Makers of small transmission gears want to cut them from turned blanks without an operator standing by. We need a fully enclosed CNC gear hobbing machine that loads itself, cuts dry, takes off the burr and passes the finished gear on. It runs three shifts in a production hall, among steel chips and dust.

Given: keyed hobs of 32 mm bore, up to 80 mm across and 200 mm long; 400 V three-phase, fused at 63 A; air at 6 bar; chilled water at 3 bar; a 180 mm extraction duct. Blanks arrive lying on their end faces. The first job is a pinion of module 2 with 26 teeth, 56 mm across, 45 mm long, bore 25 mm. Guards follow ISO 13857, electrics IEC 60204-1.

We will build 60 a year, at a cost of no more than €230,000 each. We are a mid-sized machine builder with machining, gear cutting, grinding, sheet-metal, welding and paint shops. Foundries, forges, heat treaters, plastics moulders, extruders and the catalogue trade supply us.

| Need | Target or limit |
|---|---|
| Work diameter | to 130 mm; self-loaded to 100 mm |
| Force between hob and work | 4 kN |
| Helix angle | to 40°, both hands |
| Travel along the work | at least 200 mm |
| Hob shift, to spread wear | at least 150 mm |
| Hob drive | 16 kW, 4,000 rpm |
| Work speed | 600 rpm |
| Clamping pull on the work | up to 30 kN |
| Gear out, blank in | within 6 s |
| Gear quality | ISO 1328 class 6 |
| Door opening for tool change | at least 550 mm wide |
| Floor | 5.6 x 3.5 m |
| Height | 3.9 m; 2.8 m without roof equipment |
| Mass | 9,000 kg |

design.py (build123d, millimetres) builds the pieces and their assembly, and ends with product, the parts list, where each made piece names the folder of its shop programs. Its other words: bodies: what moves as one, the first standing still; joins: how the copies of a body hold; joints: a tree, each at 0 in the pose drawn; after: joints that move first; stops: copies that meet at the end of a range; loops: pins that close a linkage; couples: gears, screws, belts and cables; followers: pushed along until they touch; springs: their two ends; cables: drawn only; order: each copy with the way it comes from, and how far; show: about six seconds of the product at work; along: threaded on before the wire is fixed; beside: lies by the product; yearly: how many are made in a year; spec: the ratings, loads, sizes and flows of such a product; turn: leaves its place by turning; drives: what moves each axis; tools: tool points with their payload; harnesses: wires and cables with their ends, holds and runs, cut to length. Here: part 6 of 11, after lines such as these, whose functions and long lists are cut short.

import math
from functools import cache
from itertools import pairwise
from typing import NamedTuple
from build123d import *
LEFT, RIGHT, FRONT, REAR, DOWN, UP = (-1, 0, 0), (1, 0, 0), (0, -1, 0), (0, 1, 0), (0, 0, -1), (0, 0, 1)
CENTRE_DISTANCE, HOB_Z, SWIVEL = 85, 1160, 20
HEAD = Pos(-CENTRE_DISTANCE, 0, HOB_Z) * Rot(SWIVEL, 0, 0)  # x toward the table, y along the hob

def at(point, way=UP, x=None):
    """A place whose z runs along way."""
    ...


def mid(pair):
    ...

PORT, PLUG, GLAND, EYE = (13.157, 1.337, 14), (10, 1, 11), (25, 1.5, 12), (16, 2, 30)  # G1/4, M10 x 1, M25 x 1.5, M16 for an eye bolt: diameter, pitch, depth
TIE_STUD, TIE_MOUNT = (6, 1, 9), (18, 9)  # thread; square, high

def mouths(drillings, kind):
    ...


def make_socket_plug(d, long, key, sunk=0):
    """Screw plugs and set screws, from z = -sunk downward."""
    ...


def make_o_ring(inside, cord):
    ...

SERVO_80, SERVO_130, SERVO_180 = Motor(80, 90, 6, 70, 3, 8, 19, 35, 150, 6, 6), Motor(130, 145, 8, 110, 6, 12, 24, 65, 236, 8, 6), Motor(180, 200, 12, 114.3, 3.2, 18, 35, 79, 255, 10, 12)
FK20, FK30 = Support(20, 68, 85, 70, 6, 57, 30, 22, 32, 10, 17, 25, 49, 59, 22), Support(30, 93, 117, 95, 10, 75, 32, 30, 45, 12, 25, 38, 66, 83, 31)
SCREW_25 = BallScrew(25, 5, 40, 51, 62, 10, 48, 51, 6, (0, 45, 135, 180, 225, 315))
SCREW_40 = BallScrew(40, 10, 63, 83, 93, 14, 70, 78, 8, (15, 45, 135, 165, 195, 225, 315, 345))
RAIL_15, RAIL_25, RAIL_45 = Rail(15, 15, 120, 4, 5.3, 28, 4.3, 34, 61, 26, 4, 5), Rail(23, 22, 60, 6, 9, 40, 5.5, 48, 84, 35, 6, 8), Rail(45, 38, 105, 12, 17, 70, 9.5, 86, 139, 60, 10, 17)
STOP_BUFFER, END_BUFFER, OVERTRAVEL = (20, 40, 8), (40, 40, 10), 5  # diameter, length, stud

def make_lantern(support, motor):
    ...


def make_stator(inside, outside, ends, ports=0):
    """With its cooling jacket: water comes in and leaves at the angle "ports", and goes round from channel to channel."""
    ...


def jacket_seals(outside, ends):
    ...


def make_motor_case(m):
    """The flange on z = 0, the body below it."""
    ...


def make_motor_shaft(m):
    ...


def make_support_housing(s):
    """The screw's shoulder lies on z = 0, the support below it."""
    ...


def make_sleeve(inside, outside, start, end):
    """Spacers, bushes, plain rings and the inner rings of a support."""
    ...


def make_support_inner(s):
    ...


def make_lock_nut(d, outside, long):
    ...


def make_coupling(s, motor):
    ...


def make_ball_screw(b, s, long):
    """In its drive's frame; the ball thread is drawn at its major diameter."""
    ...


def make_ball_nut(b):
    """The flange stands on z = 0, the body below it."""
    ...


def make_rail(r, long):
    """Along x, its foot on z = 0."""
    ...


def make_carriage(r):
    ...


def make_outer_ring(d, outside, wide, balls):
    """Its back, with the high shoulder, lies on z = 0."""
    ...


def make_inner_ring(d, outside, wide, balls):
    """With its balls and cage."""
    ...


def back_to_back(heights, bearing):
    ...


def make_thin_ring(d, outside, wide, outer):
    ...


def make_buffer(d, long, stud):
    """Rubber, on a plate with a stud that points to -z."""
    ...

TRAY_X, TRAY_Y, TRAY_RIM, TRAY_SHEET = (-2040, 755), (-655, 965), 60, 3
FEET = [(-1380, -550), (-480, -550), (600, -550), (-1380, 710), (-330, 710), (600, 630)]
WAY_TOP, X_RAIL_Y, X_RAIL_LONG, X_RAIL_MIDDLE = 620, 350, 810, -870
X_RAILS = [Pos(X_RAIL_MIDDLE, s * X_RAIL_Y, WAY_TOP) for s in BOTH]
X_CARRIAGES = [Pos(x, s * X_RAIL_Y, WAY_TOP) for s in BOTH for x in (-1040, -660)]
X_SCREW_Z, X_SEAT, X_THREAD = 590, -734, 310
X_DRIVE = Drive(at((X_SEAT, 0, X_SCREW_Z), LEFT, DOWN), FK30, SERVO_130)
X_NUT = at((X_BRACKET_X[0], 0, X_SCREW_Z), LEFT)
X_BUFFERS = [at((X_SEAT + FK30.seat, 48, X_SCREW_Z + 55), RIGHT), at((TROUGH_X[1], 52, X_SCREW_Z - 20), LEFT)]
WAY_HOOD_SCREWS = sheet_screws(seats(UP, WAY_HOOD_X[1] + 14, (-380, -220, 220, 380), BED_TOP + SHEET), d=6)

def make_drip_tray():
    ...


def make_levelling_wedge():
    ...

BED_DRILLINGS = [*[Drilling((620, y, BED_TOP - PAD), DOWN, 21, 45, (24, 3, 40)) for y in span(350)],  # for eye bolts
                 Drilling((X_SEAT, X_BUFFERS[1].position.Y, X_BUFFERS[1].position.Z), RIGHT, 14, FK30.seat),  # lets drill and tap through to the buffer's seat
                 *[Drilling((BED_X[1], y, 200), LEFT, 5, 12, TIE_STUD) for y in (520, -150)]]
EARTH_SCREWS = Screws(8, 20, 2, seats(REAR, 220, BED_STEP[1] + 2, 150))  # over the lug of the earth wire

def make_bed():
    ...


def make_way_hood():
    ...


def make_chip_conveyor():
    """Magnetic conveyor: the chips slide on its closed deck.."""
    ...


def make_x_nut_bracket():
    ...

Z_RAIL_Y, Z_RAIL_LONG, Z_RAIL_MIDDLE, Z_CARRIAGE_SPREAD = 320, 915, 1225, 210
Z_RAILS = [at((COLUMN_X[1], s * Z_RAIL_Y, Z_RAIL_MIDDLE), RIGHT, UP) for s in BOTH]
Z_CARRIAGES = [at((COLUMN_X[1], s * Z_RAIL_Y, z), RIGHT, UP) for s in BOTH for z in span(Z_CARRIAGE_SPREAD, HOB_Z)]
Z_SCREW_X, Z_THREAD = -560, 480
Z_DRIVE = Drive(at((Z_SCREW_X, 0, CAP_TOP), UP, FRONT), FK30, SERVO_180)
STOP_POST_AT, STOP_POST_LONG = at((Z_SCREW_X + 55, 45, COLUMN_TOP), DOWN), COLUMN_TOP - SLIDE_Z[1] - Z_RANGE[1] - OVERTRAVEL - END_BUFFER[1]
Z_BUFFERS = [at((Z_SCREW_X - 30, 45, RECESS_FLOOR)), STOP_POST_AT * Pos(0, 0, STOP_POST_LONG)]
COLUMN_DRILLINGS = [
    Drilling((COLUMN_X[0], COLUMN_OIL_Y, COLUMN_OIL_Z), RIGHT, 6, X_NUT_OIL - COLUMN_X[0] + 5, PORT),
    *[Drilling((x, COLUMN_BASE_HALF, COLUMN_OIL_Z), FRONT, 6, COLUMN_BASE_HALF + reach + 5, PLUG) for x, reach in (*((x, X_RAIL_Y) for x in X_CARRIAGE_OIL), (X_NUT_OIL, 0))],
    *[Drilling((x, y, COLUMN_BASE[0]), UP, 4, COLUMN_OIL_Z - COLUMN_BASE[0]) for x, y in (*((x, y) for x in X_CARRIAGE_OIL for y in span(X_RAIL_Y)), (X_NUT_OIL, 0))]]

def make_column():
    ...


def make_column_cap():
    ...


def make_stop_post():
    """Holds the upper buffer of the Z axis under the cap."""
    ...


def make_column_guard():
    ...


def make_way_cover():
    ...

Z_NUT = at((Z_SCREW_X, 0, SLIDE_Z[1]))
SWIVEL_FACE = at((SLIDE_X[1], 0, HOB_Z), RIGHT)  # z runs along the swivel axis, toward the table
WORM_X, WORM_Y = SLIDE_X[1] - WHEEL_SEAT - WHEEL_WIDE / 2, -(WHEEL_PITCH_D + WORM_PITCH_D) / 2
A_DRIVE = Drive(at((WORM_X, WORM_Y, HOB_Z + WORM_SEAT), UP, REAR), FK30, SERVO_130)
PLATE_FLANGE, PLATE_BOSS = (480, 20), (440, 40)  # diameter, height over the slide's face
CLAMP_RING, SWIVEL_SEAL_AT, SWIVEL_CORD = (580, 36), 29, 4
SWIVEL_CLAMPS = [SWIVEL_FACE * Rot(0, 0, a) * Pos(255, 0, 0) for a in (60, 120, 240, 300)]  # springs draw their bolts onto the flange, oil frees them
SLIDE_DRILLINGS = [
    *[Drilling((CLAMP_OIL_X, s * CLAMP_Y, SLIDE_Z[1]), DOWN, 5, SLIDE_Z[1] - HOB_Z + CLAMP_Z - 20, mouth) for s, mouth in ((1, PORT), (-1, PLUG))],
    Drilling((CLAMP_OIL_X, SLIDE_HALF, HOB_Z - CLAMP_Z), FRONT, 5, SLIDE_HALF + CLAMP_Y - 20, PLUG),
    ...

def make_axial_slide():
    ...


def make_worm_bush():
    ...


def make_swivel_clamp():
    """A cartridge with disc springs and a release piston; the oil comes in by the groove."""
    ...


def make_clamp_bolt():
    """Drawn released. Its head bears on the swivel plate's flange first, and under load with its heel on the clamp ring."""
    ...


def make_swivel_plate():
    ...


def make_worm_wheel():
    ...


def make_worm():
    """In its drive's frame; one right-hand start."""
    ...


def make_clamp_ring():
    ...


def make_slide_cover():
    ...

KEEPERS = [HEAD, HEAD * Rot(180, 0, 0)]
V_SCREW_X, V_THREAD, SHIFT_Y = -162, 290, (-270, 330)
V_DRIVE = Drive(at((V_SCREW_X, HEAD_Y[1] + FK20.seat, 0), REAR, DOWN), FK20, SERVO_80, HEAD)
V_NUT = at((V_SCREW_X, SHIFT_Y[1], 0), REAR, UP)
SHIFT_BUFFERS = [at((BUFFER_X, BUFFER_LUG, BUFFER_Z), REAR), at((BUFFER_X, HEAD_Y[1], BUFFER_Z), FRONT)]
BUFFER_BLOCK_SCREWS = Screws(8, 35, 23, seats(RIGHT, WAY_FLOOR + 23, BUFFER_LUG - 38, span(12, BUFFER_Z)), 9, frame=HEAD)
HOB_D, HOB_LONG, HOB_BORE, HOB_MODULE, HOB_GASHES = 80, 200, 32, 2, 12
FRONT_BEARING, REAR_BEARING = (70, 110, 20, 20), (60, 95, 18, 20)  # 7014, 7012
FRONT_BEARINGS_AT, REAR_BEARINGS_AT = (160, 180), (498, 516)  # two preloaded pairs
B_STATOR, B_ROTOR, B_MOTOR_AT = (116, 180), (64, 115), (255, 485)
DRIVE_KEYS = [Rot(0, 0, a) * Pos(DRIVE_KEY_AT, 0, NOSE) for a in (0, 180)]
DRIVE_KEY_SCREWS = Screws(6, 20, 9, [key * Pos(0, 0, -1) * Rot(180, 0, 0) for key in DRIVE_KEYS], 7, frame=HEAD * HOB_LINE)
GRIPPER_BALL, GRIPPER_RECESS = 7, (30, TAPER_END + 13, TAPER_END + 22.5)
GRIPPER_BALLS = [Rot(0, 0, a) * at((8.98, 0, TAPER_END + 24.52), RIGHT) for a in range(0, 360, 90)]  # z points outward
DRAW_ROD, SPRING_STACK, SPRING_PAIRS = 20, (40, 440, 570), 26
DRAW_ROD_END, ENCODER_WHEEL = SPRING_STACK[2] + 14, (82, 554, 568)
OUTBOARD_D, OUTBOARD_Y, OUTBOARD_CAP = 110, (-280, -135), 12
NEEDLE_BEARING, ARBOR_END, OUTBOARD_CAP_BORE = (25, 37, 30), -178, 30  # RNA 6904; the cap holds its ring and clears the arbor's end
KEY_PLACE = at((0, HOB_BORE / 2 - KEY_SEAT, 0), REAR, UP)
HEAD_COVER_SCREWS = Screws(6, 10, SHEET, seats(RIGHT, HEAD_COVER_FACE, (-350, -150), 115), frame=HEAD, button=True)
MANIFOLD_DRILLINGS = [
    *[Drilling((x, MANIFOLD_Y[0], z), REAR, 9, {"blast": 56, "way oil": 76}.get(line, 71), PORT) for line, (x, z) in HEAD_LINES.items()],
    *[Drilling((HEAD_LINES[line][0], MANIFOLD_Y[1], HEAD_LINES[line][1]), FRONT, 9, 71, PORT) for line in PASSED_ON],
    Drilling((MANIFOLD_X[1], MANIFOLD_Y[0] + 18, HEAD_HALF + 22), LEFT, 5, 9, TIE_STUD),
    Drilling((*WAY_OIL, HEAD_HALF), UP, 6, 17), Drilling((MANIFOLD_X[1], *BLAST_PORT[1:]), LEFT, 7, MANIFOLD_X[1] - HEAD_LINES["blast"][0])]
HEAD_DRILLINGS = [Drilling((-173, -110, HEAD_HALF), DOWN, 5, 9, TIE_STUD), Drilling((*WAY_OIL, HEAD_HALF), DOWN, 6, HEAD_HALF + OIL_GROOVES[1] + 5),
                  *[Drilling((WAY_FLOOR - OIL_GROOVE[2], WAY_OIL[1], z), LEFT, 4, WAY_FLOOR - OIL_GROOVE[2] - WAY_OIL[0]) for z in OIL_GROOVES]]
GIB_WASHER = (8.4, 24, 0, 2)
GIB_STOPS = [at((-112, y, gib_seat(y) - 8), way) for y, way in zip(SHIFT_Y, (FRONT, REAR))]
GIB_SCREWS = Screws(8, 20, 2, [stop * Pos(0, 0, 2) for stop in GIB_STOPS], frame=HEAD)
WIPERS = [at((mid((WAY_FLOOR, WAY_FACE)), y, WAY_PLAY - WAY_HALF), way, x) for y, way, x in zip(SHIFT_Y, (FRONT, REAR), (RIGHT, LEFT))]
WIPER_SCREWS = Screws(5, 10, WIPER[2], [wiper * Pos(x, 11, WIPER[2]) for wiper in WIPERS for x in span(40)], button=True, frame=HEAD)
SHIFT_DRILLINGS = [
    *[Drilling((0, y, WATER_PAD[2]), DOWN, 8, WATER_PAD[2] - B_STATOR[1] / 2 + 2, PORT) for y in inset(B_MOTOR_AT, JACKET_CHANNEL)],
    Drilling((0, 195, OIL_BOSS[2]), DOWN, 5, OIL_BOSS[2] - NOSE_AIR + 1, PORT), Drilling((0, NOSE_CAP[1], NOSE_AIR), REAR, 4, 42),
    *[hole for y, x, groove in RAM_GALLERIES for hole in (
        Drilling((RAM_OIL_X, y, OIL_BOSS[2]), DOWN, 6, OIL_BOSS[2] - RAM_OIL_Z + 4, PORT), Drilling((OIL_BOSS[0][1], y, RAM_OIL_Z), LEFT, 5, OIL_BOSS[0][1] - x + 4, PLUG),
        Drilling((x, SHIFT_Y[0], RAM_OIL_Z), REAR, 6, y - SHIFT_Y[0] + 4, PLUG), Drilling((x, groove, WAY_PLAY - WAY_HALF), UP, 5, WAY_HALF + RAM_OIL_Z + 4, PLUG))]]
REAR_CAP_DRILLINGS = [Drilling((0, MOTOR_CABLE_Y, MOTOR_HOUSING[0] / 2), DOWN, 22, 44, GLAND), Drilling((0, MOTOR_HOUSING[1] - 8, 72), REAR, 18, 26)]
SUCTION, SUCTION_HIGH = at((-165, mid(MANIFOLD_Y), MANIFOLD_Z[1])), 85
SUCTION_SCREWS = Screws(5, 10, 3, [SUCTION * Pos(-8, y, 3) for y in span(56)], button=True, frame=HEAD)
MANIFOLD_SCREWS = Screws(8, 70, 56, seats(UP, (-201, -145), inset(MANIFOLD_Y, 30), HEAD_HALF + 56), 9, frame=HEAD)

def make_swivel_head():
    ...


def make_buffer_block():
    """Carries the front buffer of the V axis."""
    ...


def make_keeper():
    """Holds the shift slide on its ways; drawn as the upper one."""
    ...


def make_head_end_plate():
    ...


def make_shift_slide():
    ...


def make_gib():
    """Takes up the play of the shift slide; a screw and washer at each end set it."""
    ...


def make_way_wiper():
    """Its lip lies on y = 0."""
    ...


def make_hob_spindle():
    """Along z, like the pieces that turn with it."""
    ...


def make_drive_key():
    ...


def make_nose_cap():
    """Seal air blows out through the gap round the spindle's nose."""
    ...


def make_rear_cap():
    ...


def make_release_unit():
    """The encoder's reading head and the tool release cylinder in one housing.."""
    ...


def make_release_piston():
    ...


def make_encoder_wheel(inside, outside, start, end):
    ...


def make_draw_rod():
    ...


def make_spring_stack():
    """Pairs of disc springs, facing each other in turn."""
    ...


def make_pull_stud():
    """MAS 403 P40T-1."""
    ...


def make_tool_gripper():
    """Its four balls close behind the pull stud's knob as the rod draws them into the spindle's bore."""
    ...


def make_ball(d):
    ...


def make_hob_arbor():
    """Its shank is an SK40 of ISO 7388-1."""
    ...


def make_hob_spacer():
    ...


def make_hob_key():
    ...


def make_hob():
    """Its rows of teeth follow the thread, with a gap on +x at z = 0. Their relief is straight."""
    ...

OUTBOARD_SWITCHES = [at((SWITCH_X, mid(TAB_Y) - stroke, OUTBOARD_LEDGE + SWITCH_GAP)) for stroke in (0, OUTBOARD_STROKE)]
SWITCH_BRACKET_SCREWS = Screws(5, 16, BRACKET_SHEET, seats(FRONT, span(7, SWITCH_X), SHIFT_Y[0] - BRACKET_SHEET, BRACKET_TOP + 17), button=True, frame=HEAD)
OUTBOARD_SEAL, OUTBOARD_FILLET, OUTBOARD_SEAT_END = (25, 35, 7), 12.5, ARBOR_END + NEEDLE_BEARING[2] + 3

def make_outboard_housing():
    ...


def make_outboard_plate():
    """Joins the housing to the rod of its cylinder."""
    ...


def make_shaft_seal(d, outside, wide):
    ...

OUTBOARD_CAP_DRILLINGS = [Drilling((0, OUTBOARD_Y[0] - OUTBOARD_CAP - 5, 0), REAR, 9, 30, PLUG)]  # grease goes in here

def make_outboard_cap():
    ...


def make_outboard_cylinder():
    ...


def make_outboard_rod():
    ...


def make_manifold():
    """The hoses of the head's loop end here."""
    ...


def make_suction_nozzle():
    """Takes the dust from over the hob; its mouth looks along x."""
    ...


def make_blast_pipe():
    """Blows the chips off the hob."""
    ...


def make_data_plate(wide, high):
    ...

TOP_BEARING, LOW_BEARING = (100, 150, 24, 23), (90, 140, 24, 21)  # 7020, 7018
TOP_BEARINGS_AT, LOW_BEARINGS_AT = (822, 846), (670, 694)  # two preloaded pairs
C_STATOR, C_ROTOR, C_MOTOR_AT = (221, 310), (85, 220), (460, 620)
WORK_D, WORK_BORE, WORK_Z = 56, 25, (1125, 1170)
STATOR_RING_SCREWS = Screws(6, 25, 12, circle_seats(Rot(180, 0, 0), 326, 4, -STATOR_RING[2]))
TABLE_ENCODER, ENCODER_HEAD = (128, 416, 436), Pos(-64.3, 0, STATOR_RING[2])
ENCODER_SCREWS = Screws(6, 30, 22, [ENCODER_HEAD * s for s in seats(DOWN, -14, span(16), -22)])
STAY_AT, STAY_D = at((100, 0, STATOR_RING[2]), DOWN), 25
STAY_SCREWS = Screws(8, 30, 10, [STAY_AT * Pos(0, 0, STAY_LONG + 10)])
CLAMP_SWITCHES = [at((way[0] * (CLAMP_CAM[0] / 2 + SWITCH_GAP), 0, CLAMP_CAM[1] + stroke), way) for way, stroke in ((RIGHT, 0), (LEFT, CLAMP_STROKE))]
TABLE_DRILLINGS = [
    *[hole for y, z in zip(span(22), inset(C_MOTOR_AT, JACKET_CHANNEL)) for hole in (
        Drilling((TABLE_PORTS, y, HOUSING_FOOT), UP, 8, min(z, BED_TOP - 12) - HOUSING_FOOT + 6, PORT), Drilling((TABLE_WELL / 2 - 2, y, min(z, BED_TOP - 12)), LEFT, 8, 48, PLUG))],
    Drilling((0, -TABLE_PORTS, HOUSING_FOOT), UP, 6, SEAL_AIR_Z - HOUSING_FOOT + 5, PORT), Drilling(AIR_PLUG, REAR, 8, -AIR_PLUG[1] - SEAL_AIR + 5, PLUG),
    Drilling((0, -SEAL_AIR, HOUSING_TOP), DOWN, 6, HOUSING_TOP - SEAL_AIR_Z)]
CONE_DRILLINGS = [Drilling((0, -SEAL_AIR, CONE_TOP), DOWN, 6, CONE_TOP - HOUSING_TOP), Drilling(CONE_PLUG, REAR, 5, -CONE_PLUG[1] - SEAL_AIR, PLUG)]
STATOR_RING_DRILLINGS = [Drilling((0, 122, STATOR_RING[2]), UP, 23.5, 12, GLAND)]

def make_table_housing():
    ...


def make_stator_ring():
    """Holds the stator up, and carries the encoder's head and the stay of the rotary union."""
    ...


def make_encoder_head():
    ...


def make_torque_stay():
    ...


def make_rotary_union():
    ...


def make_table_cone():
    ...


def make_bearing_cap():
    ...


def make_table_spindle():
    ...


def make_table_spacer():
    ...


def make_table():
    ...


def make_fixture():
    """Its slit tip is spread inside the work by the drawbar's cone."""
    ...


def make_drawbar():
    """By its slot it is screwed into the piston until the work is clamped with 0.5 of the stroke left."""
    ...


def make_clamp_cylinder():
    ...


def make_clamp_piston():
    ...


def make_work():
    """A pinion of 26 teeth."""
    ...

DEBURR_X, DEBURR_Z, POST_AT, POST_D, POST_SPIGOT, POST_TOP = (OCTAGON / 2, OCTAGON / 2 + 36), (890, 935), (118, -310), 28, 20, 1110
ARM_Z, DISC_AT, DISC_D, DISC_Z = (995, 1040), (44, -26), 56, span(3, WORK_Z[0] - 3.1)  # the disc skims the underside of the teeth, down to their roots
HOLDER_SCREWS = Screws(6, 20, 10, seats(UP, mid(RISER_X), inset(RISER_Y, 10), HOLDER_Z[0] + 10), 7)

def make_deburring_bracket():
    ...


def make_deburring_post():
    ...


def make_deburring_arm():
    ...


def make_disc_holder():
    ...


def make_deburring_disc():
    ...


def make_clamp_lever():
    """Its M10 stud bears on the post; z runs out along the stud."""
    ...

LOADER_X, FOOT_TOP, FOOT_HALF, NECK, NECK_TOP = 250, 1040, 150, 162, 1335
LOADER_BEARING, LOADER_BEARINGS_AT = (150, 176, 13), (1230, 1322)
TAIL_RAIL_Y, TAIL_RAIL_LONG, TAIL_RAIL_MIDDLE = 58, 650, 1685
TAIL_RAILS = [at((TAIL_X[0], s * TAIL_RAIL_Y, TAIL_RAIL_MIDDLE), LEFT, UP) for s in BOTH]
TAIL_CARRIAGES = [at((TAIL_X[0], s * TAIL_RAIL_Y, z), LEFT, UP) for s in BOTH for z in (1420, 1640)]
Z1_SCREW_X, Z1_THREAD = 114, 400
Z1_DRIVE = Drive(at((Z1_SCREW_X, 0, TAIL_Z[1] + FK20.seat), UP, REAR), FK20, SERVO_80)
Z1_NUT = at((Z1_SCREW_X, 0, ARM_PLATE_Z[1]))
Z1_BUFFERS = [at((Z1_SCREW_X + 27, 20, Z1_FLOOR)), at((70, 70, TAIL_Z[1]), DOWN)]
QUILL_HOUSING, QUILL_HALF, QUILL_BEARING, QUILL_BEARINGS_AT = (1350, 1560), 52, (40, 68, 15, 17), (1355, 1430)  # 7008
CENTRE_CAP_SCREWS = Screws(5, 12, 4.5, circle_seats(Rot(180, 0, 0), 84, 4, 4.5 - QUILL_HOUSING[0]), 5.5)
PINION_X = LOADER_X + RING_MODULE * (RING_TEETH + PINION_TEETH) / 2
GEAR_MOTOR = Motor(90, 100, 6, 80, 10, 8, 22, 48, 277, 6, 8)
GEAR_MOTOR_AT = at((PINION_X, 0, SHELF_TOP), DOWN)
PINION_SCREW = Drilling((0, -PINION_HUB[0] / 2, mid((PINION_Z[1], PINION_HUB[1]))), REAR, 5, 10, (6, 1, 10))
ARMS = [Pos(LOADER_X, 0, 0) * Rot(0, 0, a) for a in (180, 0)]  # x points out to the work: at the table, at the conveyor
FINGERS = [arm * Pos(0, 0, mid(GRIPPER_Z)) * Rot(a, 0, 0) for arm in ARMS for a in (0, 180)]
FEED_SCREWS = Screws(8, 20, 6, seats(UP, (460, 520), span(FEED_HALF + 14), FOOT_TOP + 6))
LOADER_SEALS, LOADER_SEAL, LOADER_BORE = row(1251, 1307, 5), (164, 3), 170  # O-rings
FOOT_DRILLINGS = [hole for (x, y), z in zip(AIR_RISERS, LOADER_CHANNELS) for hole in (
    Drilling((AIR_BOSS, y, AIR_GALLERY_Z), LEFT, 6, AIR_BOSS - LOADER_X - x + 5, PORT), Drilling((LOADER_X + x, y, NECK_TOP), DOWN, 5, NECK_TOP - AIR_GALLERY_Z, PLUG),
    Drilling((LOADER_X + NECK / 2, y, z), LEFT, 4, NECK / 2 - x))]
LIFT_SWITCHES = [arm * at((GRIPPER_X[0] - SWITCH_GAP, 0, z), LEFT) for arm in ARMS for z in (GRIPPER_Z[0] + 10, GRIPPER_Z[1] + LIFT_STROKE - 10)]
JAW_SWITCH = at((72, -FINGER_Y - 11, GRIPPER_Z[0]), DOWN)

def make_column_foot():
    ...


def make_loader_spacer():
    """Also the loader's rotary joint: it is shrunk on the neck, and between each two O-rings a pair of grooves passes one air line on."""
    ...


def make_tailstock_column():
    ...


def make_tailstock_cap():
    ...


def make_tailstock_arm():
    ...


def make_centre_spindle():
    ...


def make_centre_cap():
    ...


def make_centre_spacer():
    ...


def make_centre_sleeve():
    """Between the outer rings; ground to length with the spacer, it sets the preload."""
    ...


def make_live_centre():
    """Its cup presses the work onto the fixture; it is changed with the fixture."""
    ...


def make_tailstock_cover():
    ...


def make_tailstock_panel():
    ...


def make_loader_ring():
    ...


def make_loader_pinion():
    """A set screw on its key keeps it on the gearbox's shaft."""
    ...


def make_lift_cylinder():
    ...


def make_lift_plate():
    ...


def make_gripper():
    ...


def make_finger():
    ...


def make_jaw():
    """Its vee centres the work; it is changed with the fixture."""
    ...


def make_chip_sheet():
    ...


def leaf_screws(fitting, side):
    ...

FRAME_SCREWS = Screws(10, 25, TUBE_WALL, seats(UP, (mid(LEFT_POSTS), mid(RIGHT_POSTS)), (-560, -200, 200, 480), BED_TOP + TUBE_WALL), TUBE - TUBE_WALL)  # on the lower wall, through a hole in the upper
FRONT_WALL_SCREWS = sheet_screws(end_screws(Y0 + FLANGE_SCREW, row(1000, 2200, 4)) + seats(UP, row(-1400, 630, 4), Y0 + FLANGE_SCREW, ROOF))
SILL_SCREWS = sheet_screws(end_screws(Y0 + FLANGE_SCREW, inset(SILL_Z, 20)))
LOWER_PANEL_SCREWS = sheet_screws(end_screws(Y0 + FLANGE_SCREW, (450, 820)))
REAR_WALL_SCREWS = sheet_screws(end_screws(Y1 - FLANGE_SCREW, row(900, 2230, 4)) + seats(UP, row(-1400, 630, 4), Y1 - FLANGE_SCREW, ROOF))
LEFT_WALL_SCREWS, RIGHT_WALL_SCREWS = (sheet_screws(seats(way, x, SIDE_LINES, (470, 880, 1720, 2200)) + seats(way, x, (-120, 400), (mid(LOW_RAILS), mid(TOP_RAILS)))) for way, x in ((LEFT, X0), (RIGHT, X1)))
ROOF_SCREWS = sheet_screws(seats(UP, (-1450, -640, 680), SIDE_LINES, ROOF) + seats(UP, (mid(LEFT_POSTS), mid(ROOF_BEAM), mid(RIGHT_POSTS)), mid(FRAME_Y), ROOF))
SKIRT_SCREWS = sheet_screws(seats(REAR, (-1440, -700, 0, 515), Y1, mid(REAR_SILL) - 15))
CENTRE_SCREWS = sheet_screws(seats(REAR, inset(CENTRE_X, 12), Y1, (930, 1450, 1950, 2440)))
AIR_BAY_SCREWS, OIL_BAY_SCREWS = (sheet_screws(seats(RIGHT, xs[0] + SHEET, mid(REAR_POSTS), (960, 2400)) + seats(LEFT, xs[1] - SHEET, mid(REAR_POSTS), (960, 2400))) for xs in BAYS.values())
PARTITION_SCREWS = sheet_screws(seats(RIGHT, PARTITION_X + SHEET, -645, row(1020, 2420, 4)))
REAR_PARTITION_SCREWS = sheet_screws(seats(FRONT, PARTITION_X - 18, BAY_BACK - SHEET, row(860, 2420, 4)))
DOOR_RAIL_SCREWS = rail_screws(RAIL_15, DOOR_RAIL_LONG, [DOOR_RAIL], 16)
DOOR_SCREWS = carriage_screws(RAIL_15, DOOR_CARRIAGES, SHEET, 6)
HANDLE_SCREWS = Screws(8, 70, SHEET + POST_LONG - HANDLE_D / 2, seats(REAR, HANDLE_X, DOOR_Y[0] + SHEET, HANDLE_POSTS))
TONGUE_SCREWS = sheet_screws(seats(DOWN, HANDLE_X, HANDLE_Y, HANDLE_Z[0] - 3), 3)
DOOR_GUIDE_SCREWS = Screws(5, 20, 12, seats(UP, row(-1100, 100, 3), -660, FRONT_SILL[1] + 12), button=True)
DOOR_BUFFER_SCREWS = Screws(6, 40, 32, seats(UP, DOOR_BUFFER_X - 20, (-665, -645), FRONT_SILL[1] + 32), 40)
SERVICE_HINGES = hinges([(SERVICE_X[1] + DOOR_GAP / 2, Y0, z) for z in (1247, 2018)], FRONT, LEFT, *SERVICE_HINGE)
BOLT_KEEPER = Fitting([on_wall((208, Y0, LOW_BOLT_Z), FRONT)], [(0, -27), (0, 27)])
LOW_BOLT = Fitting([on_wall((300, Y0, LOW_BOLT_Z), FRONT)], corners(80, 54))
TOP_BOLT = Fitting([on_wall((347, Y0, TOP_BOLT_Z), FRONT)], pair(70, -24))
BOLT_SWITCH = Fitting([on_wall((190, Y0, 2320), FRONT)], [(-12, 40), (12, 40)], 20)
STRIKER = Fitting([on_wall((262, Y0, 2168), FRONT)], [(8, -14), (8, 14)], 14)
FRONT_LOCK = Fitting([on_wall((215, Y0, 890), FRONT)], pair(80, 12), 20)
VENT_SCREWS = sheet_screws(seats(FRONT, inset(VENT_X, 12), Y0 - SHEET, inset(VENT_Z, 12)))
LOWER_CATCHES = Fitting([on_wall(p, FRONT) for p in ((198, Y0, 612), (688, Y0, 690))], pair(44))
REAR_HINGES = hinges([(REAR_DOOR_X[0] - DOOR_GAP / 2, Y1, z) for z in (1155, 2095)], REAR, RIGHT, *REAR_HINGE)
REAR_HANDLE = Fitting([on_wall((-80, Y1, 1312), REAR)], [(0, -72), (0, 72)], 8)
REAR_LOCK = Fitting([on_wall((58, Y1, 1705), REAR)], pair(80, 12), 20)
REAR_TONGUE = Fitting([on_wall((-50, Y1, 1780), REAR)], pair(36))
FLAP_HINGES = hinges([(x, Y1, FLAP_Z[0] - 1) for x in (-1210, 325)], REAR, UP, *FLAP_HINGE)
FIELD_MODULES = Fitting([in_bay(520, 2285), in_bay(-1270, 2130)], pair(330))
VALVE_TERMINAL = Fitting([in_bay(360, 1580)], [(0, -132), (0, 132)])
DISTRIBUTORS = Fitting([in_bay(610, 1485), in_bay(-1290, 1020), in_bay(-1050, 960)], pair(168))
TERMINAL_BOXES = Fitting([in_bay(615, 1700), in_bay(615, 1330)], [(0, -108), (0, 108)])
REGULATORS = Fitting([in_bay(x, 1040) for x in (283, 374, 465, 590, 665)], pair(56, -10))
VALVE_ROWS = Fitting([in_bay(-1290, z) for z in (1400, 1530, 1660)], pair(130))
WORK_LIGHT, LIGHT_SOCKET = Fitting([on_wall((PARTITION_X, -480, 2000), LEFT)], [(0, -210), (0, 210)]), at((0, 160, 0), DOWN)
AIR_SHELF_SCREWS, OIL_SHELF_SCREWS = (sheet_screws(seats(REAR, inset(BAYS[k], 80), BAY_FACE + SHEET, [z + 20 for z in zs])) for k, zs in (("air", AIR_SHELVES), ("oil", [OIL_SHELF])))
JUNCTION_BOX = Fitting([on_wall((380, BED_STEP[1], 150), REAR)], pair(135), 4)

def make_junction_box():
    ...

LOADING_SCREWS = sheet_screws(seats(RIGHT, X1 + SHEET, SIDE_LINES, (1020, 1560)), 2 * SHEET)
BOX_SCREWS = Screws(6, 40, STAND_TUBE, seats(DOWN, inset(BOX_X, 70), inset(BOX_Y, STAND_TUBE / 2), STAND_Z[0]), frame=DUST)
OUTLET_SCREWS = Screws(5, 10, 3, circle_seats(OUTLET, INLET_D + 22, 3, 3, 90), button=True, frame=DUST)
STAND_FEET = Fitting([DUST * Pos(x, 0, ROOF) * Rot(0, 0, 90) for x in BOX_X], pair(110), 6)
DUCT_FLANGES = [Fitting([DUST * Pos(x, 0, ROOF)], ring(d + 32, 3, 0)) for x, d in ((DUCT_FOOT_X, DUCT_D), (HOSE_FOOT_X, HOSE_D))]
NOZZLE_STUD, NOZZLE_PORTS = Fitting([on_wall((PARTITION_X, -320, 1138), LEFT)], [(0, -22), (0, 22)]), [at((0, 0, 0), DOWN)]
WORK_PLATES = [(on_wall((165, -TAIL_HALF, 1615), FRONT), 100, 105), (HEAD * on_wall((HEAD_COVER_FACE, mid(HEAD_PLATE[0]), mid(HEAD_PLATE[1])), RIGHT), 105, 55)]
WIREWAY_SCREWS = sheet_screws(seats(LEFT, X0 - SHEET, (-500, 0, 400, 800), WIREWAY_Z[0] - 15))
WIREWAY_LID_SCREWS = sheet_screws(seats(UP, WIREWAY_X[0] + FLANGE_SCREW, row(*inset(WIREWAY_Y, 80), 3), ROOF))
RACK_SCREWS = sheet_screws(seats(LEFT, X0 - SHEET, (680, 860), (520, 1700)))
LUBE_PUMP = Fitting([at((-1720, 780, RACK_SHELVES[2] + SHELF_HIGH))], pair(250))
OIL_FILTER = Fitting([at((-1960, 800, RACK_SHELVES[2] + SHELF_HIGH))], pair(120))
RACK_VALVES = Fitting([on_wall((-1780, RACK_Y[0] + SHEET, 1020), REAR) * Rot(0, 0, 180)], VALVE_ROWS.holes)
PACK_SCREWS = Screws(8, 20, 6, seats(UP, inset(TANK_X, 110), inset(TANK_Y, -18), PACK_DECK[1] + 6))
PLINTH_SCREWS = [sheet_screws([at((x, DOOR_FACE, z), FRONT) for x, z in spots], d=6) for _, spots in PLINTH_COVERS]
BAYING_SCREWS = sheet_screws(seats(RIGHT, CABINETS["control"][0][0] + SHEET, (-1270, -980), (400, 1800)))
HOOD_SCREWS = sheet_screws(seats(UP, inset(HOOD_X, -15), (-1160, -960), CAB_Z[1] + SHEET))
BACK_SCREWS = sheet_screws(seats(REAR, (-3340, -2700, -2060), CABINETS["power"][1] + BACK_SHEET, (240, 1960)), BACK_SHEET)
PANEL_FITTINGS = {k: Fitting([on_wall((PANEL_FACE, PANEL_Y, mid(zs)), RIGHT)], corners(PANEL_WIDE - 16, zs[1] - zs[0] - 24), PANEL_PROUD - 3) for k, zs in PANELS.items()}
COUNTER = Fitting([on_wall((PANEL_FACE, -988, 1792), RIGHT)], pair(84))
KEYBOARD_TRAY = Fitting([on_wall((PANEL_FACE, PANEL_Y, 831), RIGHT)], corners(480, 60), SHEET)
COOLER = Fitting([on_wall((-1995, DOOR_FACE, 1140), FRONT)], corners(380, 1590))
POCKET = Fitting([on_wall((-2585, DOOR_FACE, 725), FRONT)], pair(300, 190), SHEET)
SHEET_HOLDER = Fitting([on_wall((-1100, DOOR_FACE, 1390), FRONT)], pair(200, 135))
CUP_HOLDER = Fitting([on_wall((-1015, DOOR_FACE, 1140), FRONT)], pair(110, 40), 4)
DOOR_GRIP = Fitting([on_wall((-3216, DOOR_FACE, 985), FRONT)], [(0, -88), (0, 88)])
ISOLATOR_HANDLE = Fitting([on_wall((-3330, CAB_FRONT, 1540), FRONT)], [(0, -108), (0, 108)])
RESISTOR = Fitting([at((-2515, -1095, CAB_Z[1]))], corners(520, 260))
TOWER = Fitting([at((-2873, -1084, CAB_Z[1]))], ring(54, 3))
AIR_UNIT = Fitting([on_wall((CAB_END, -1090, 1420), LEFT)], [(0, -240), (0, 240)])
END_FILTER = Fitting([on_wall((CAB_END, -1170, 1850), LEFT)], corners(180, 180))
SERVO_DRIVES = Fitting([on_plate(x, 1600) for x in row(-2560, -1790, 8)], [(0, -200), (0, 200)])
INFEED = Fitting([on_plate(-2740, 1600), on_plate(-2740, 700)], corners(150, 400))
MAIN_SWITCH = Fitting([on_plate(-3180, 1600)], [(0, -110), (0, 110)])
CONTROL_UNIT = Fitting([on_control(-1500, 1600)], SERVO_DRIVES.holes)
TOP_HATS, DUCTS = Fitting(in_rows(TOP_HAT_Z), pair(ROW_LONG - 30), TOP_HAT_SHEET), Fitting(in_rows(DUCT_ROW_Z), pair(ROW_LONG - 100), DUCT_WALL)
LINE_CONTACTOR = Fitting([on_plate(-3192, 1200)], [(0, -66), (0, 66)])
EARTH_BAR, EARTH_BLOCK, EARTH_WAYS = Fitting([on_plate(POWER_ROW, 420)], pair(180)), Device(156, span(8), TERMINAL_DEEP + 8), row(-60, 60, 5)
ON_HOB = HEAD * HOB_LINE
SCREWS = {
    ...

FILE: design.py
    "V motor screw": V_DRIVE.motor_screws(), "Manifold screw": MANIFOLD_SCREWS, "Head cover screw": HEAD_COVER_SCREWS, "Frame screw": FRAME_SCREWS, "Air nozzle screw": NOZZLE_STUD.screws(),
    "Front partition screw": PARTITION_SCREWS, "Feed conveyor screw": FEED_SCREWS, "Air bay screw": AIR_BAY_SCREWS, "Rear partition screw": REAR_PARTITION_SCREWS, "Oil bay screw": OIL_BAY_SCREWS,
    "Air shelf screw": AIR_SHELF_SCREWS, "Oil shelf screw": OIL_SHELF_SCREWS, "Field module screw": FIELD_MODULES.screws(), "Valve terminal screw": VALVE_TERMINAL.screws(),
    "Distributor screw": DISTRIBUTORS.screws(), "Terminal box screw": TERMINAL_BOXES.screws(), "Regulator screw": REGULATORS.screws(), "Valve row screw": VALVE_ROWS.screws(),
    "Rear wall screw": REAR_WALL_SCREWS, "Rear skirt screw": SKIRT_SCREWS, "Centre panel screw": CENTRE_SCREWS, "Rear door leaf screw": leaf_screws(REAR_HINGES, -1),
    "Rear door flap screw": leaf_screws(REAR_HINGES, 1), "Bow handle screw": REAR_HANDLE.screws(), "Rear tongue screw": REAR_TONGUE.screws(), "Rear flap leaf screw": leaf_screws(FLAP_HINGES, -1),
    "Rear flap flap screw": leaf_screws(FLAP_HINGES, 1), "Rear guard lock screw": REAR_LOCK.screws(), "Door guide screw": DOOR_GUIDE_SCREWS, "Door rail screw": DOOR_RAIL_SCREWS,
    "Door carriage screw": DOOR_SCREWS, "Door buffer screw": DOOR_BUFFER_SCREWS, "Vent cover screw": VENT_SCREWS, "Catch screw": LOWER_CATCHES.screws(), "Lower panel screw": LOWER_PANEL_SCREWS,
    "Sill cover screw": SILL_SCREWS, "Front wall screw": FRONT_WALL_SCREWS, "Door handle screw": HANDLE_SCREWS, "Door tongue screw": TONGUE_SCREWS, "Front guard lock screw": FRONT_LOCK.screws(),
    "Service door leaf screw": leaf_screws(SERVICE_HINGES, -1), "Service door flap screw": leaf_screws(SERVICE_HINGES, 1), "Low bolt screw": LOW_BOLT.screws(), "Top bolt screw": TOP_BOLT.screws(),
    "Striker screw": STRIKER.screws(), "Bolt keeper screw": BOLT_KEEPER.screws(), "Bolt switch screw": BOLT_SWITCH.screws(), "Left wall screw": LEFT_WALL_SCREWS, "Right wall screw": RIGHT_WALL_SCREWS,
    "Roof screw": ROOF_SCREWS, "Loading guard screw": LOADING_SCREWS, "Wireway screw": WIREWAY_SCREWS, "Stand foot screw": STAND_FEET.screws(), "Drop box screw": BOX_SCREWS,
    "Main duct screw": DUCT_FLANGES[0].screws(), "Suction hose screw": DUCT_FLANGES[1].screws(), "Outlet elbow screw": OUTLET_SCREWS, "Rack screw": RACK_SCREWS, "Lube pump screw": LUBE_PUMP.screws(),
    "Oil filter screw": OIL_FILTER.screws(), "Rack valve screw": RACK_VALVES.screws(), "Power pack screw": PACK_SCREWS, "Control plinth cover screw": PLINTH_SCREWS[0],
    "Power plinth cover screw": PLINTH_SCREWS[1], "Baying screw": BAYING_SCREWS, "Servo drive screw": SERVO_DRIVES.screws(), "Infeed screw": INFEED.screws(), "Main switch screw": MAIN_SWITCH.screws(),
    "Control unit screw": CONTROL_UNIT.screws(), "Services wall screw": BACK_SCREWS, "Air unit screw": AIR_UNIT.screws(), "End filter screw": END_FILTER.screws(),
    "Isolator handle screw": ISOLATOR_HANDLE.screws(), "Door grip screw": DOOR_GRIP.screws(), "Pocket screw": POCKET.screws(), "Cooler screw": COOLER.screws(),
    "Sheet holder screw": SHEET_HOLDER.screws(), "Cup holder screw": CUP_HOLDER.screws(), "Operator panel screw": PANEL_FITTINGS["screen"].screws(),
    "Machine panel screw": PANEL_FITTINGS["machine"].screws(), "Button panel screw": PANEL_FITTINGS["buttons"].screws(), "Counter screw": COUNTER.screws(),
    "Keyboard tray screw": KEYBOARD_TRAY.screws(), "Hood screw": HOOD_SCREWS, "Resistor screw": RESISTOR.screws(), "Tower screw": TOWER.screws(),
    "Wireway lid screw": WIREWAY_LID_SCREWS, "Way hood screw": WAY_HOOD_SCREWS, "Stator ring screw": STATOR_RING_SCREWS, "Encoder screw": ENCODER_SCREWS, "Stay screw": STAY_SCREWS,
    "Disc holder screw": HOLDER_SCREWS, "Centre cap screw": CENTRE_CAP_SCREWS, "Buffer block screw": BUFFER_BLOCK_SCREWS, "Drive key screw": DRIVE_KEY_SCREWS, "Gib screw": GIB_SCREWS,
    "Wiper screw": WIPER_SCREWS, "Suction nozzle screw": SUCTION_SCREWS, "Top hat screw": TOP_HATS.screws(), "Wiring duct screw": DUCTS.screws(),
    "Line contactor screw": LINE_CONTACTOR.screws(), "Earth bar screw": EARTH_BAR.screws(), "Earth screw": EARTH_SCREWS, "Switch bracket screw": SWITCH_BRACKET_SCREWS,
    "Work light screw": WORK_LIGHT.screws(),
}
DRILLED = {  # pieces with fittings, plugs or glands, and their frames
    "Table housing": (Location(), TABLE_DRILLINGS), "Table cone": (Location(), CONE_DRILLINGS), "Stator ring": (Location(), STATOR_RING_DRILLINGS), "Column": (Location(), COLUMN_DRILLINGS),
    "Axial slide": (Location(), SLIDE_DRILLINGS), "Shift slide": (HEAD, SHIFT_DRILLINGS), "Rear cap": (HEAD, REAR_CAP_DRILLINGS), "Outboard cap": (HEAD, OUTBOARD_CAP_DRILLINGS),
    "Manifold": (HEAD, MANIFOLD_DRILLINGS), "Swivel head": (HEAD, HEAD_DRILLINGS), "Column foot": (Location(), FOOT_DRILLINGS), "Bed": (Location(), BED_DRILLINGS),
}
SCREWED_IN = {PORT: "Hose fitting", PLUG: "Screw plug", GLAND: "Cable gland", TIE_STUD: "Tie mount"}
SWITCHES = dict(zip(("CLAMPED", "UNCLAMPED", "TABLE LIFT DOWN", "TABLE LIFT UP", "FEED LIFT DOWN", "FEED LIFT UP", "JAW OPEN", "OUTBOARD SHUT", "OUTBOARD OPEN"),
                    (*CLAMP_SWITCHES, *LIFT_SWITCHES, JAW_SWITCH, *(HEAD * place for place in OUTBOARD_SWITCHES))))


def all_mouths(kind):
    return [(piece, frame * place) for piece, (frame, drillings) in DRILLED.items() for place in mouths(drillings, kind)]


def fasteners(piece):
    return [copy for p in SCREWS.values() if p.piece() == piece for copy in p.copies()]


if __name__ == "__main__":
    assembly = Compound(children=[
        make_drip_tray(),  # Drip tray-1
        *[Pos(x, y, TRAY_SHEET) * make_levelling_wedge() for x, y in FEET],  # Levelling wedge
        make_bed(),  # Bed-1
        make_chip_conveyor(),  # Chip conveyor-1
        JUNCTION_BOX.places[0] * make_junction_box(),  # Junction box-1
        *[p * make_rail(RAIL_45, X_RAIL_LONG) for p in X_RAILS],  # X rail
        *[p * make_carriage(RAIL_45) for p in X_CARRIAGES],  # X carriage
        make_x_nut_bracket(),  # X nut bracket-1
        X_DRIVE.seat() * make_ball_screw(SCREW_40, FK30, X_THREAD),  # X ball screw-1
        X_NUT * make_ball_nut(SCREW_40),  # X ball nut-1
        X_BUFFERS[0] * make_buffer(*END_BUFFER),  # End buffer-1
        X_BUFFERS[1] * make_buffer(*END_BUFFER),  # End buffer-2
        X_DRIVE.shoulder() * make_support_housing(FK30),  # Support FK30-1
        X_DRIVE.shoulder() * make_support_inner(FK30),  # Support FK30 ring-1
        X_DRIVE.lock_nut() * make_lock_nut(FK30.bore, FK30.nut, FK30.nut_long),  # Lock nut M30-1
        X_DRIVE.coupling() * make_coupling(FK30, SERVO_130),  # Coupling 24-1
        X_DRIVE.seat() * make_lantern(FK30, SERVO_130),  # Lantern 130-1
        X_DRIVE.flange() * make_motor_case(SERVO_130),  # Servo 130 case-1
        X_DRIVE.flange() * make_motor_shaft(SERVO_130),  # Servo 130 shaft-1

        make_table_housing(),  # Table housing-1
        make_table_cone(),  # Table cone-1
        make_table_spindle(),  # Table spindle-1
        *[p * make_outer_ring(*TOP_BEARING) for p in back_to_back(TOP_BEARINGS_AT, TOP_BEARING)],  # Table bearing outer ring
        *[p * make_inner_ring(*TOP_BEARING) for p in back_to_back(TOP_BEARINGS_AT, TOP_BEARING)],  # Table bearing inner ring
        make_bearing_cap(),  # Bearing cap-1
        make_table_spacer(),  # Table spacer-1
        *[p * make_outer_ring(*LOW_BEARING) for p in back_to_back(LOW_BEARINGS_AT, LOW_BEARING)],  # Low table bearing outer ring
        *[p * make_inner_ring(*LOW_BEARING) for p in back_to_back(LOW_BEARINGS_AT, LOW_BEARING)],  # Low table bearing inner ring
        Pos(0, 0, LOW_BEARINGS_AT[0] - 20) * make_lock_nut(90, 120, 20),  # Table lock nut-1
        make_sleeve(*C_ROTOR, *C_MOTOR_AT),  # Table motor rotor-1
        make_stator(*C_STATOR, C_MOTOR_AT),  # Table motor stator-1
        *jacket_seals(C_STATOR[1], C_MOTOR_AT),  # Table jacket seal
        make_stator_ring(),  # Stator ring-1
        make_encoder_wheel(C_ROTOR[0], *TABLE_ENCODER),  # Table encoder drum-1
        ENCODER_HEAD * make_encoder_head(),  # Table encoder head-1
        STAY_AT * make_torque_stay(),  # Torque stay-1
        make_rotary_union(),  # Rotary union-1
        make_clamp_cylinder(),  # Clamp cylinder-1
        make_clamp_piston(),  # Clamp piston-1
        make_table(),  # Table-1
        make_fixture(),  # Fixture-1
        make_drawbar(),  # Drawbar-1
        Pos(0, 0, WORK_Z[0]) * make_work(),  # Gear-1
        make_deburring_bracket(),  # Deburring bracket-1
        Pos(*POST_AT, 0) * make_deburring_post(),  # Deburring post-1
        make_deburring_arm(),  # Deburring arm-1
        make_disc_holder(),  # Disc holder-1
        at((POST_AT[0], POST_AT[1] - POST_D / 2, mid(ARM_Z)), FRONT) * make_clamp_lever(),  # Clamp lever-1
        Pos(*DISC_AT, 0) * make_deburring_disc(),  # Deburring disc-1

        make_column_foot(),  # Column foot-1
        make_chip_sheet(),  # Chip sheet-1

        *[Pos(LOADER_X, 0, z) * make_thin_ring(*LOADER_BEARING, True) for z in LOADER_BEARINGS_AT],  # Loader bearing outer ring
        *[Pos(LOADER_X, 0, z) * make_thin_ring(*LOADER_BEARING, False) for z in LOADER_BEARINGS_AT],  # Loader bearing inner ring
        Pos(LOADER_X, 0, 0) * make_loader_ring(),  # Loader ring-1
        Pos(LOADER_X, 0, 0) * make_loader_spacer(),  # Loader spacer-1
        *[Pos(LOADER_X, 0, z) * make_o_ring(*LOADER_SEAL) for z in LOADER_SEALS],  # Loader seal
        *[arm * make_lift_cylinder() for arm in ARMS],  # Lift cylinder
        *[arm * make_lift_plate() for arm in ARMS],  # Lift plate
        *[arm * make_gripper() for arm in ARMS],  # Gripper
        *[f * make_finger() for f in FINGERS],  # Finger
        *[f * make_jaw() for f in FINGERS],  # Jaw
        make_tailstock_column(),  # Tailstock column-1
        GEAR_MOTOR_AT * make_motor_case(GEAR_MOTOR),  # Loader motor case-1
        GEAR_MOTOR_AT * make_motor_shaft(GEAR_MOTOR),  # Loader motor shaft-1
        Pos(PINION_X, 0, 0) * make_loader_pinion(),  # Loader pinion-1
        Pos(PINION_X, 0, 0) * PINION_SCREW.place() * Pos(0, 0, -0.6) * make_socket_plug(6, 8, 3),  # Set screw-1
        *[p * make_rail(RAIL_25, TAIL_RAIL_LONG) for p in TAIL_RAILS],  # Z1 rail
        *[p * make_carriage(RAIL_25) for p in TAIL_CARRIAGES],  # Z1 carriage
        Z1_BUFFERS[0] * make_buffer(*STOP_BUFFER),  # Stop buffer-1
        make_tailstock_arm(),  # Tailstock arm-1
        make_live_centre(),  # Live centre-1
        make_centre_spindle(),  # Centre spindle-1
        make_centre_cap(),  # Centre cap-1
        make_centre_sleeve(),  # Centre sleeve-1
        *[p * make_outer_ring(*QUILL_BEARING) for p in back_to_back(QUILL_BEARINGS_AT, QUILL_BEARING)],  # Centre bearing outer ring
        *[p * make_inner_ring(*QUILL_BEARING) for p in back_to_back(QUILL_BEARINGS_AT, QUILL_BEARING)],  # Centre bearing inner ring
        make_centre_spacer(),  # Centre spacer-1
        Pos(0, 0, QUILL_BEARINGS_AT[1] + QUILL_BEARING[2]) * make_lock_nut(40, 58, 14),  # Centre lock nut-1
        Z1_DRIVE.seat() * make_ball_screw(SCREW_25, FK20, Z1_THREAD),  # Z1 ball screw-1
        Z1_NUT * make_ball_nut(SCREW_25),  # Z1 ball nut-1
        make_tailstock_cap(),  # Tailstock cap-1
        Z1_BUFFERS[1] * make_buffer(*STOP_BUFFER),  # Stop buffer-2
        Z1_DRIVE.shoulder() * make_support_housing(FK20),  # Support FK20-1
        Z1_DRIVE.shoulder() * make_support_inner(FK20),  # Support FK20 ring-1
        Z1_DRIVE.lock_nut() * make_lock_nut(FK20.bore, FK20.nut, FK20.nut_long),  # Lock nut M20-1
        Z1_DRIVE.coupling() * make_coupling(FK20, SERVO_80),  # Coupling 19-1
        Z1_DRIVE.seat() * make_lantern(FK20, SERVO_80),  # Lantern 80-1
        Z1_DRIVE.case() * make_motor_case(SERVO_80),  # Servo 80 case-1
        Z1_DRIVE.flange() * make_motor_shaft(SERVO_80),  # Servo 80 shaft-1
        make_tailstock_cover(),  # Tailstock cover-1
        make_tailstock_panel(),  # Tailstock panel-1
        WORK_PLATES[0][0] * make_data_plate(*WORK_PLATES[0][1:]),  # Tailstock plate-1

        make_column(),  # Column-1
        Z_BUFFERS[0] * make_buffer(*END_BUFFER),  # End buffer-3
        make_way_cover(),  # Way cover-1
        make_way_hood(),  # Way hood-1
        *[p * make_rail(RAIL_45, Z_RAIL_LONG) for p in Z_RAILS],  # Z rail
        *[p * make_carriage(RAIL_45) for p in Z_CARRIAGES],  # Z carriage
        make_column_guard(),  # Column guard-1

        make_axial_slide(),  # Axial slide-1
        Pos(WORM_X, WORM_Y, HOB_Z) * make_worm_bush(),  # Worm bush-1
        make_swivel_plate(),  # Swivel plate-1
        make_worm_wheel(),  # Worm wheel-1
        make_clamp_ring(),  # Clamp ring-1
        SWIVEL_FACE * Pos(0, 0, SWIVEL_SEAL_AT) * make_o_ring(PLATE_BOSS[0], SWIVEL_CORD),  # Swivel seal-1
        *[p * make_swivel_clamp() for p in SWIVEL_CLAMPS],  # Swivel clamp
        *[p * make_clamp_bolt() for p in SWIVEL_CLAMPS],  # Clamp bolt
        A_DRIVE.seat() * make_worm(),  # Worm-1
        A_DRIVE.shoulder() * make_support_housing(FK30),  # Support FK30-2
        A_DRIVE.shoulder() * make_support_inner(FK30),  # Support FK30 ring-2
        A_DRIVE.lock_nut() * make_lock_nut(FK30.bore, FK30.nut, FK30.nut_long),  # Lock nut M30-2
        A_DRIVE.coupling() * make_coupling(FK30, SERVO_130),  # Coupling 24-2
        A_DRIVE.seat() * make_lantern(FK30, SERVO_130),  # Lantern 130-2
        A_DRIVE.case() * make_motor_case(SERVO_130),  # Servo 130 case-2
        A_DRIVE.flange() * make_motor_shaft(SERVO_130),  # Servo 130 shaft-2
        make_slide_cover(),  # Slide cover-1
        Z_DRIVE.seat() * make_ball_screw(SCREW_40, FK30, Z_THREAD),  # Z ball screw-1
        Z_NUT * make_ball_nut(SCREW_40),  # Z ball nut-1
        make_column_cap(),  # Column cap-1
        STOP_POST_AT * make_stop_post(),  # Stop post-1
        Z_BUFFERS[1] * make_buffer(*END_BUFFER),  # End buffer-4
        Z_DRIVE.shoulder() * make_support_housing(FK30),  # Support FK30-3
        Z_DRIVE.shoulder() * make_support_inner(FK30),  # Support FK30 ring-3
        Z_DRIVE.lock_nut() * make_lock_nut(FK30.bore, FK30.nut, FK30.nut_long),  # Lock nut M30-3
        Z_DRIVE.coupling() * make_coupling(FK30, SERVO_180),  # Coupling 35-1
        Z_DRIVE.seat() * make_lantern(FK30, SERVO_180),  # Lantern 180-1
        Z_DRIVE.flange() * make_motor_case(SERVO_180),  # Servo 180 case-1
        Z_DRIVE.flange() * make_motor_shaft(SERVO_180),  # Servo 180 shaft-1

        HEAD * make_swivel_head(),  # Swivel head-1
        HEAD * make_buffer_block(),  # Buffer block-1
        HEAD * SHIFT_BUFFERS[0] * make_buffer(*STOP_BUFFER),  # Stop buffer-3
        HEAD * make_shift_slide(),  # Shift slide-1
        HEAD * make_gib(),  # Gib-1
        *[HEAD * p * make_sleeve(*GIB_WASHER) for p in GIB_STOPS],  # Gib washer
        *[HEAD * p * make_way_wiper() for p in WIPERS],  # Way wiper
        ON_HOB * make_hob_spindle(),  # Hob spindle-1
        *[ON_HOB * p * make_drive_key() for p in DRIVE_KEYS],  # Drive key
        *[ON_HOB * p * make_outer_ring(*FRONT_BEARING) for p in back_to_back(FRONT_BEARINGS_AT, FRONT_BEARING)],  # Hob bearing outer ring
        *[ON_HOB * p * make_inner_ring(*FRONT_BEARING) for p in back_to_back(FRONT_BEARINGS_AT, FRONT_BEARING)],  # Hob bearing inner ring
        ON_HOB * Pos(0, 0, FRONT_BEARINGS_AT[1] + FRONT_BEARING[2]) * make_lock_nut(70, 92, 18),  # Hob bearing nut-1
        HEAD * make_nose_cap(),  # Nose cap-1
        ON_HOB * make_sleeve(*B_ROTOR, *B_MOTOR_AT),  # Hob motor rotor-1
        ON_HOB * make_stator(*B_STATOR, B_MOTOR_AT, -90),  # Hob motor stator-1
        *[ON_HOB * seal for seal in jacket_seals(B_STATOR[1], B_MOTOR_AT)],  # Hob jacket seal
        HEAD * make_rear_cap(),  # Rear cap-1
        *[ON_HOB * p * make_outer_ring(*REAR_BEARING) for p in back_to_back(REAR_BEARINGS_AT, REAR_BEARING)],  # Rear hob bearing outer ring
        *[ON_HOB * p * make_inner_ring(*REAR_BEARING) for p in back_to_back(REAR_BEARINGS_AT, REAR_BEARING)],  # Rear hob bearing inner ring
        ON_HOB * Pos(0, 0, REAR_BEARINGS_AT[1] + REAR_BEARING[2]) * make_lock_nut(60, 80, 16),  # Rear bearing nut-1
        ON_HOB * make_hob_arbor(),  # Hob arbor-1
        ON_HOB * KEY_PLACE * make_hob_key(),  # Hob key-1
        ON_HOB * make_hob(),  # Hob-1
        ON_HOB * make_hob_spacer(),  # Hob spacer-1
        ON_HOB * Pos(0, 0, -HOB_LONG / 2 - 24) * make_lock_nut(30, 45, 12),  # Lock nut M30-4
        ON_HOB * make_pull_stud(),  # Pull stud-1
        ON_HOB * make_tool_gripper(),  # Tool gripper-1
        *[ON_HOB * place * make_ball(GRIPPER_BALL) for place in GRIPPER_BALLS],  # Gripper ball
        ON_HOB * make_spring_stack(),  # Spring stack-1
        ON_HOB * Pos(0, 0, SPRING_STACK[2]) * make_lock_nut(FK20.bore, FK20.nut, FK20.nut_long),  # Lock nut M20-3
        ON_HOB * make_encoder_wheel(55, *ENCODER_WHEEL),  # Hob encoder wheel-1
        ON_HOB * make_release_piston(),  # Release piston-1
        ON_HOB * make_draw_rod(),  # Draw rod-1
        HEAD * make_release_unit(),  # Release unit-1
        HEAD * make_outboard_cylinder(),  # Outboard cylinder-1
        HEAD * make_outboard_rod(),  # Outboard rod-1
        HEAD * make_outboard_housing(),  # Outboard housing-1
        HEAD * make_outboard_plate(),  # Outboard plate-1
        ON_HOB * make_sleeve(*NEEDLE_BEARING[:2], ARBOR_END + 3, ARBOR_END + 3 + NEEDLE_BEARING[2]),  # Needle bearing-1
        HEAD * make_outboard_cap(),  # Outboard cap-1
        ON_HOB * Pos(0, 0, OUTBOARD_Y[1] - OUTBOARD_SEAL[2]) * make_shaft_seal(*OUTBOARD_SEAL),  # Outboard seal-1
        *[p * make_keeper() for p in KEEPERS],  # Keeper
        V_DRIVE.seat() * make_ball_screw(SCREW_25, FK20, V_THREAD),  # V ball screw-1
        HEAD * V_NUT * make_ball_nut(SCREW_25),  # V ball nut-1
        HEAD * make_head_end_plate(),  # Head end plate-1
        HEAD * SHIFT_BUFFERS[1] * make_buffer(*STOP_BUFFER),  # Stop buffer-4
        V_DRIVE.shoulder() * make_support_housing(FK20),  # Support FK20-2
        V_DRIVE.shoulder() * make_support_inner(FK20),  # Support FK20 ring-2
        V_DRIVE.lock_nut() * make_lock_nut(FK20.bore, FK20.nut, FK20.nut_long),  # Lock nut M20-2
        V_DRIVE.coupling() * make_coupling(FK20, SERVO_80),  # Coupling 19-2
        V_DRIVE.seat() * make_lantern(FK20, SERVO_80),  # Lantern 80-2
        V_DRIVE.case() * make_motor_case(SERVO_80),  # Servo 80 case-2
        V_DRIVE.flange() * make_motor_shaft(SERVO_80),  # Servo 80 shaft-2
        HEAD * make_manifold(),  # Manifold-1
        HEAD * make_blast_pipe(),  # Blast pipe-1
        HEAD * SUCTION * make_suction_nozzle(),  # Suction nozzle-1
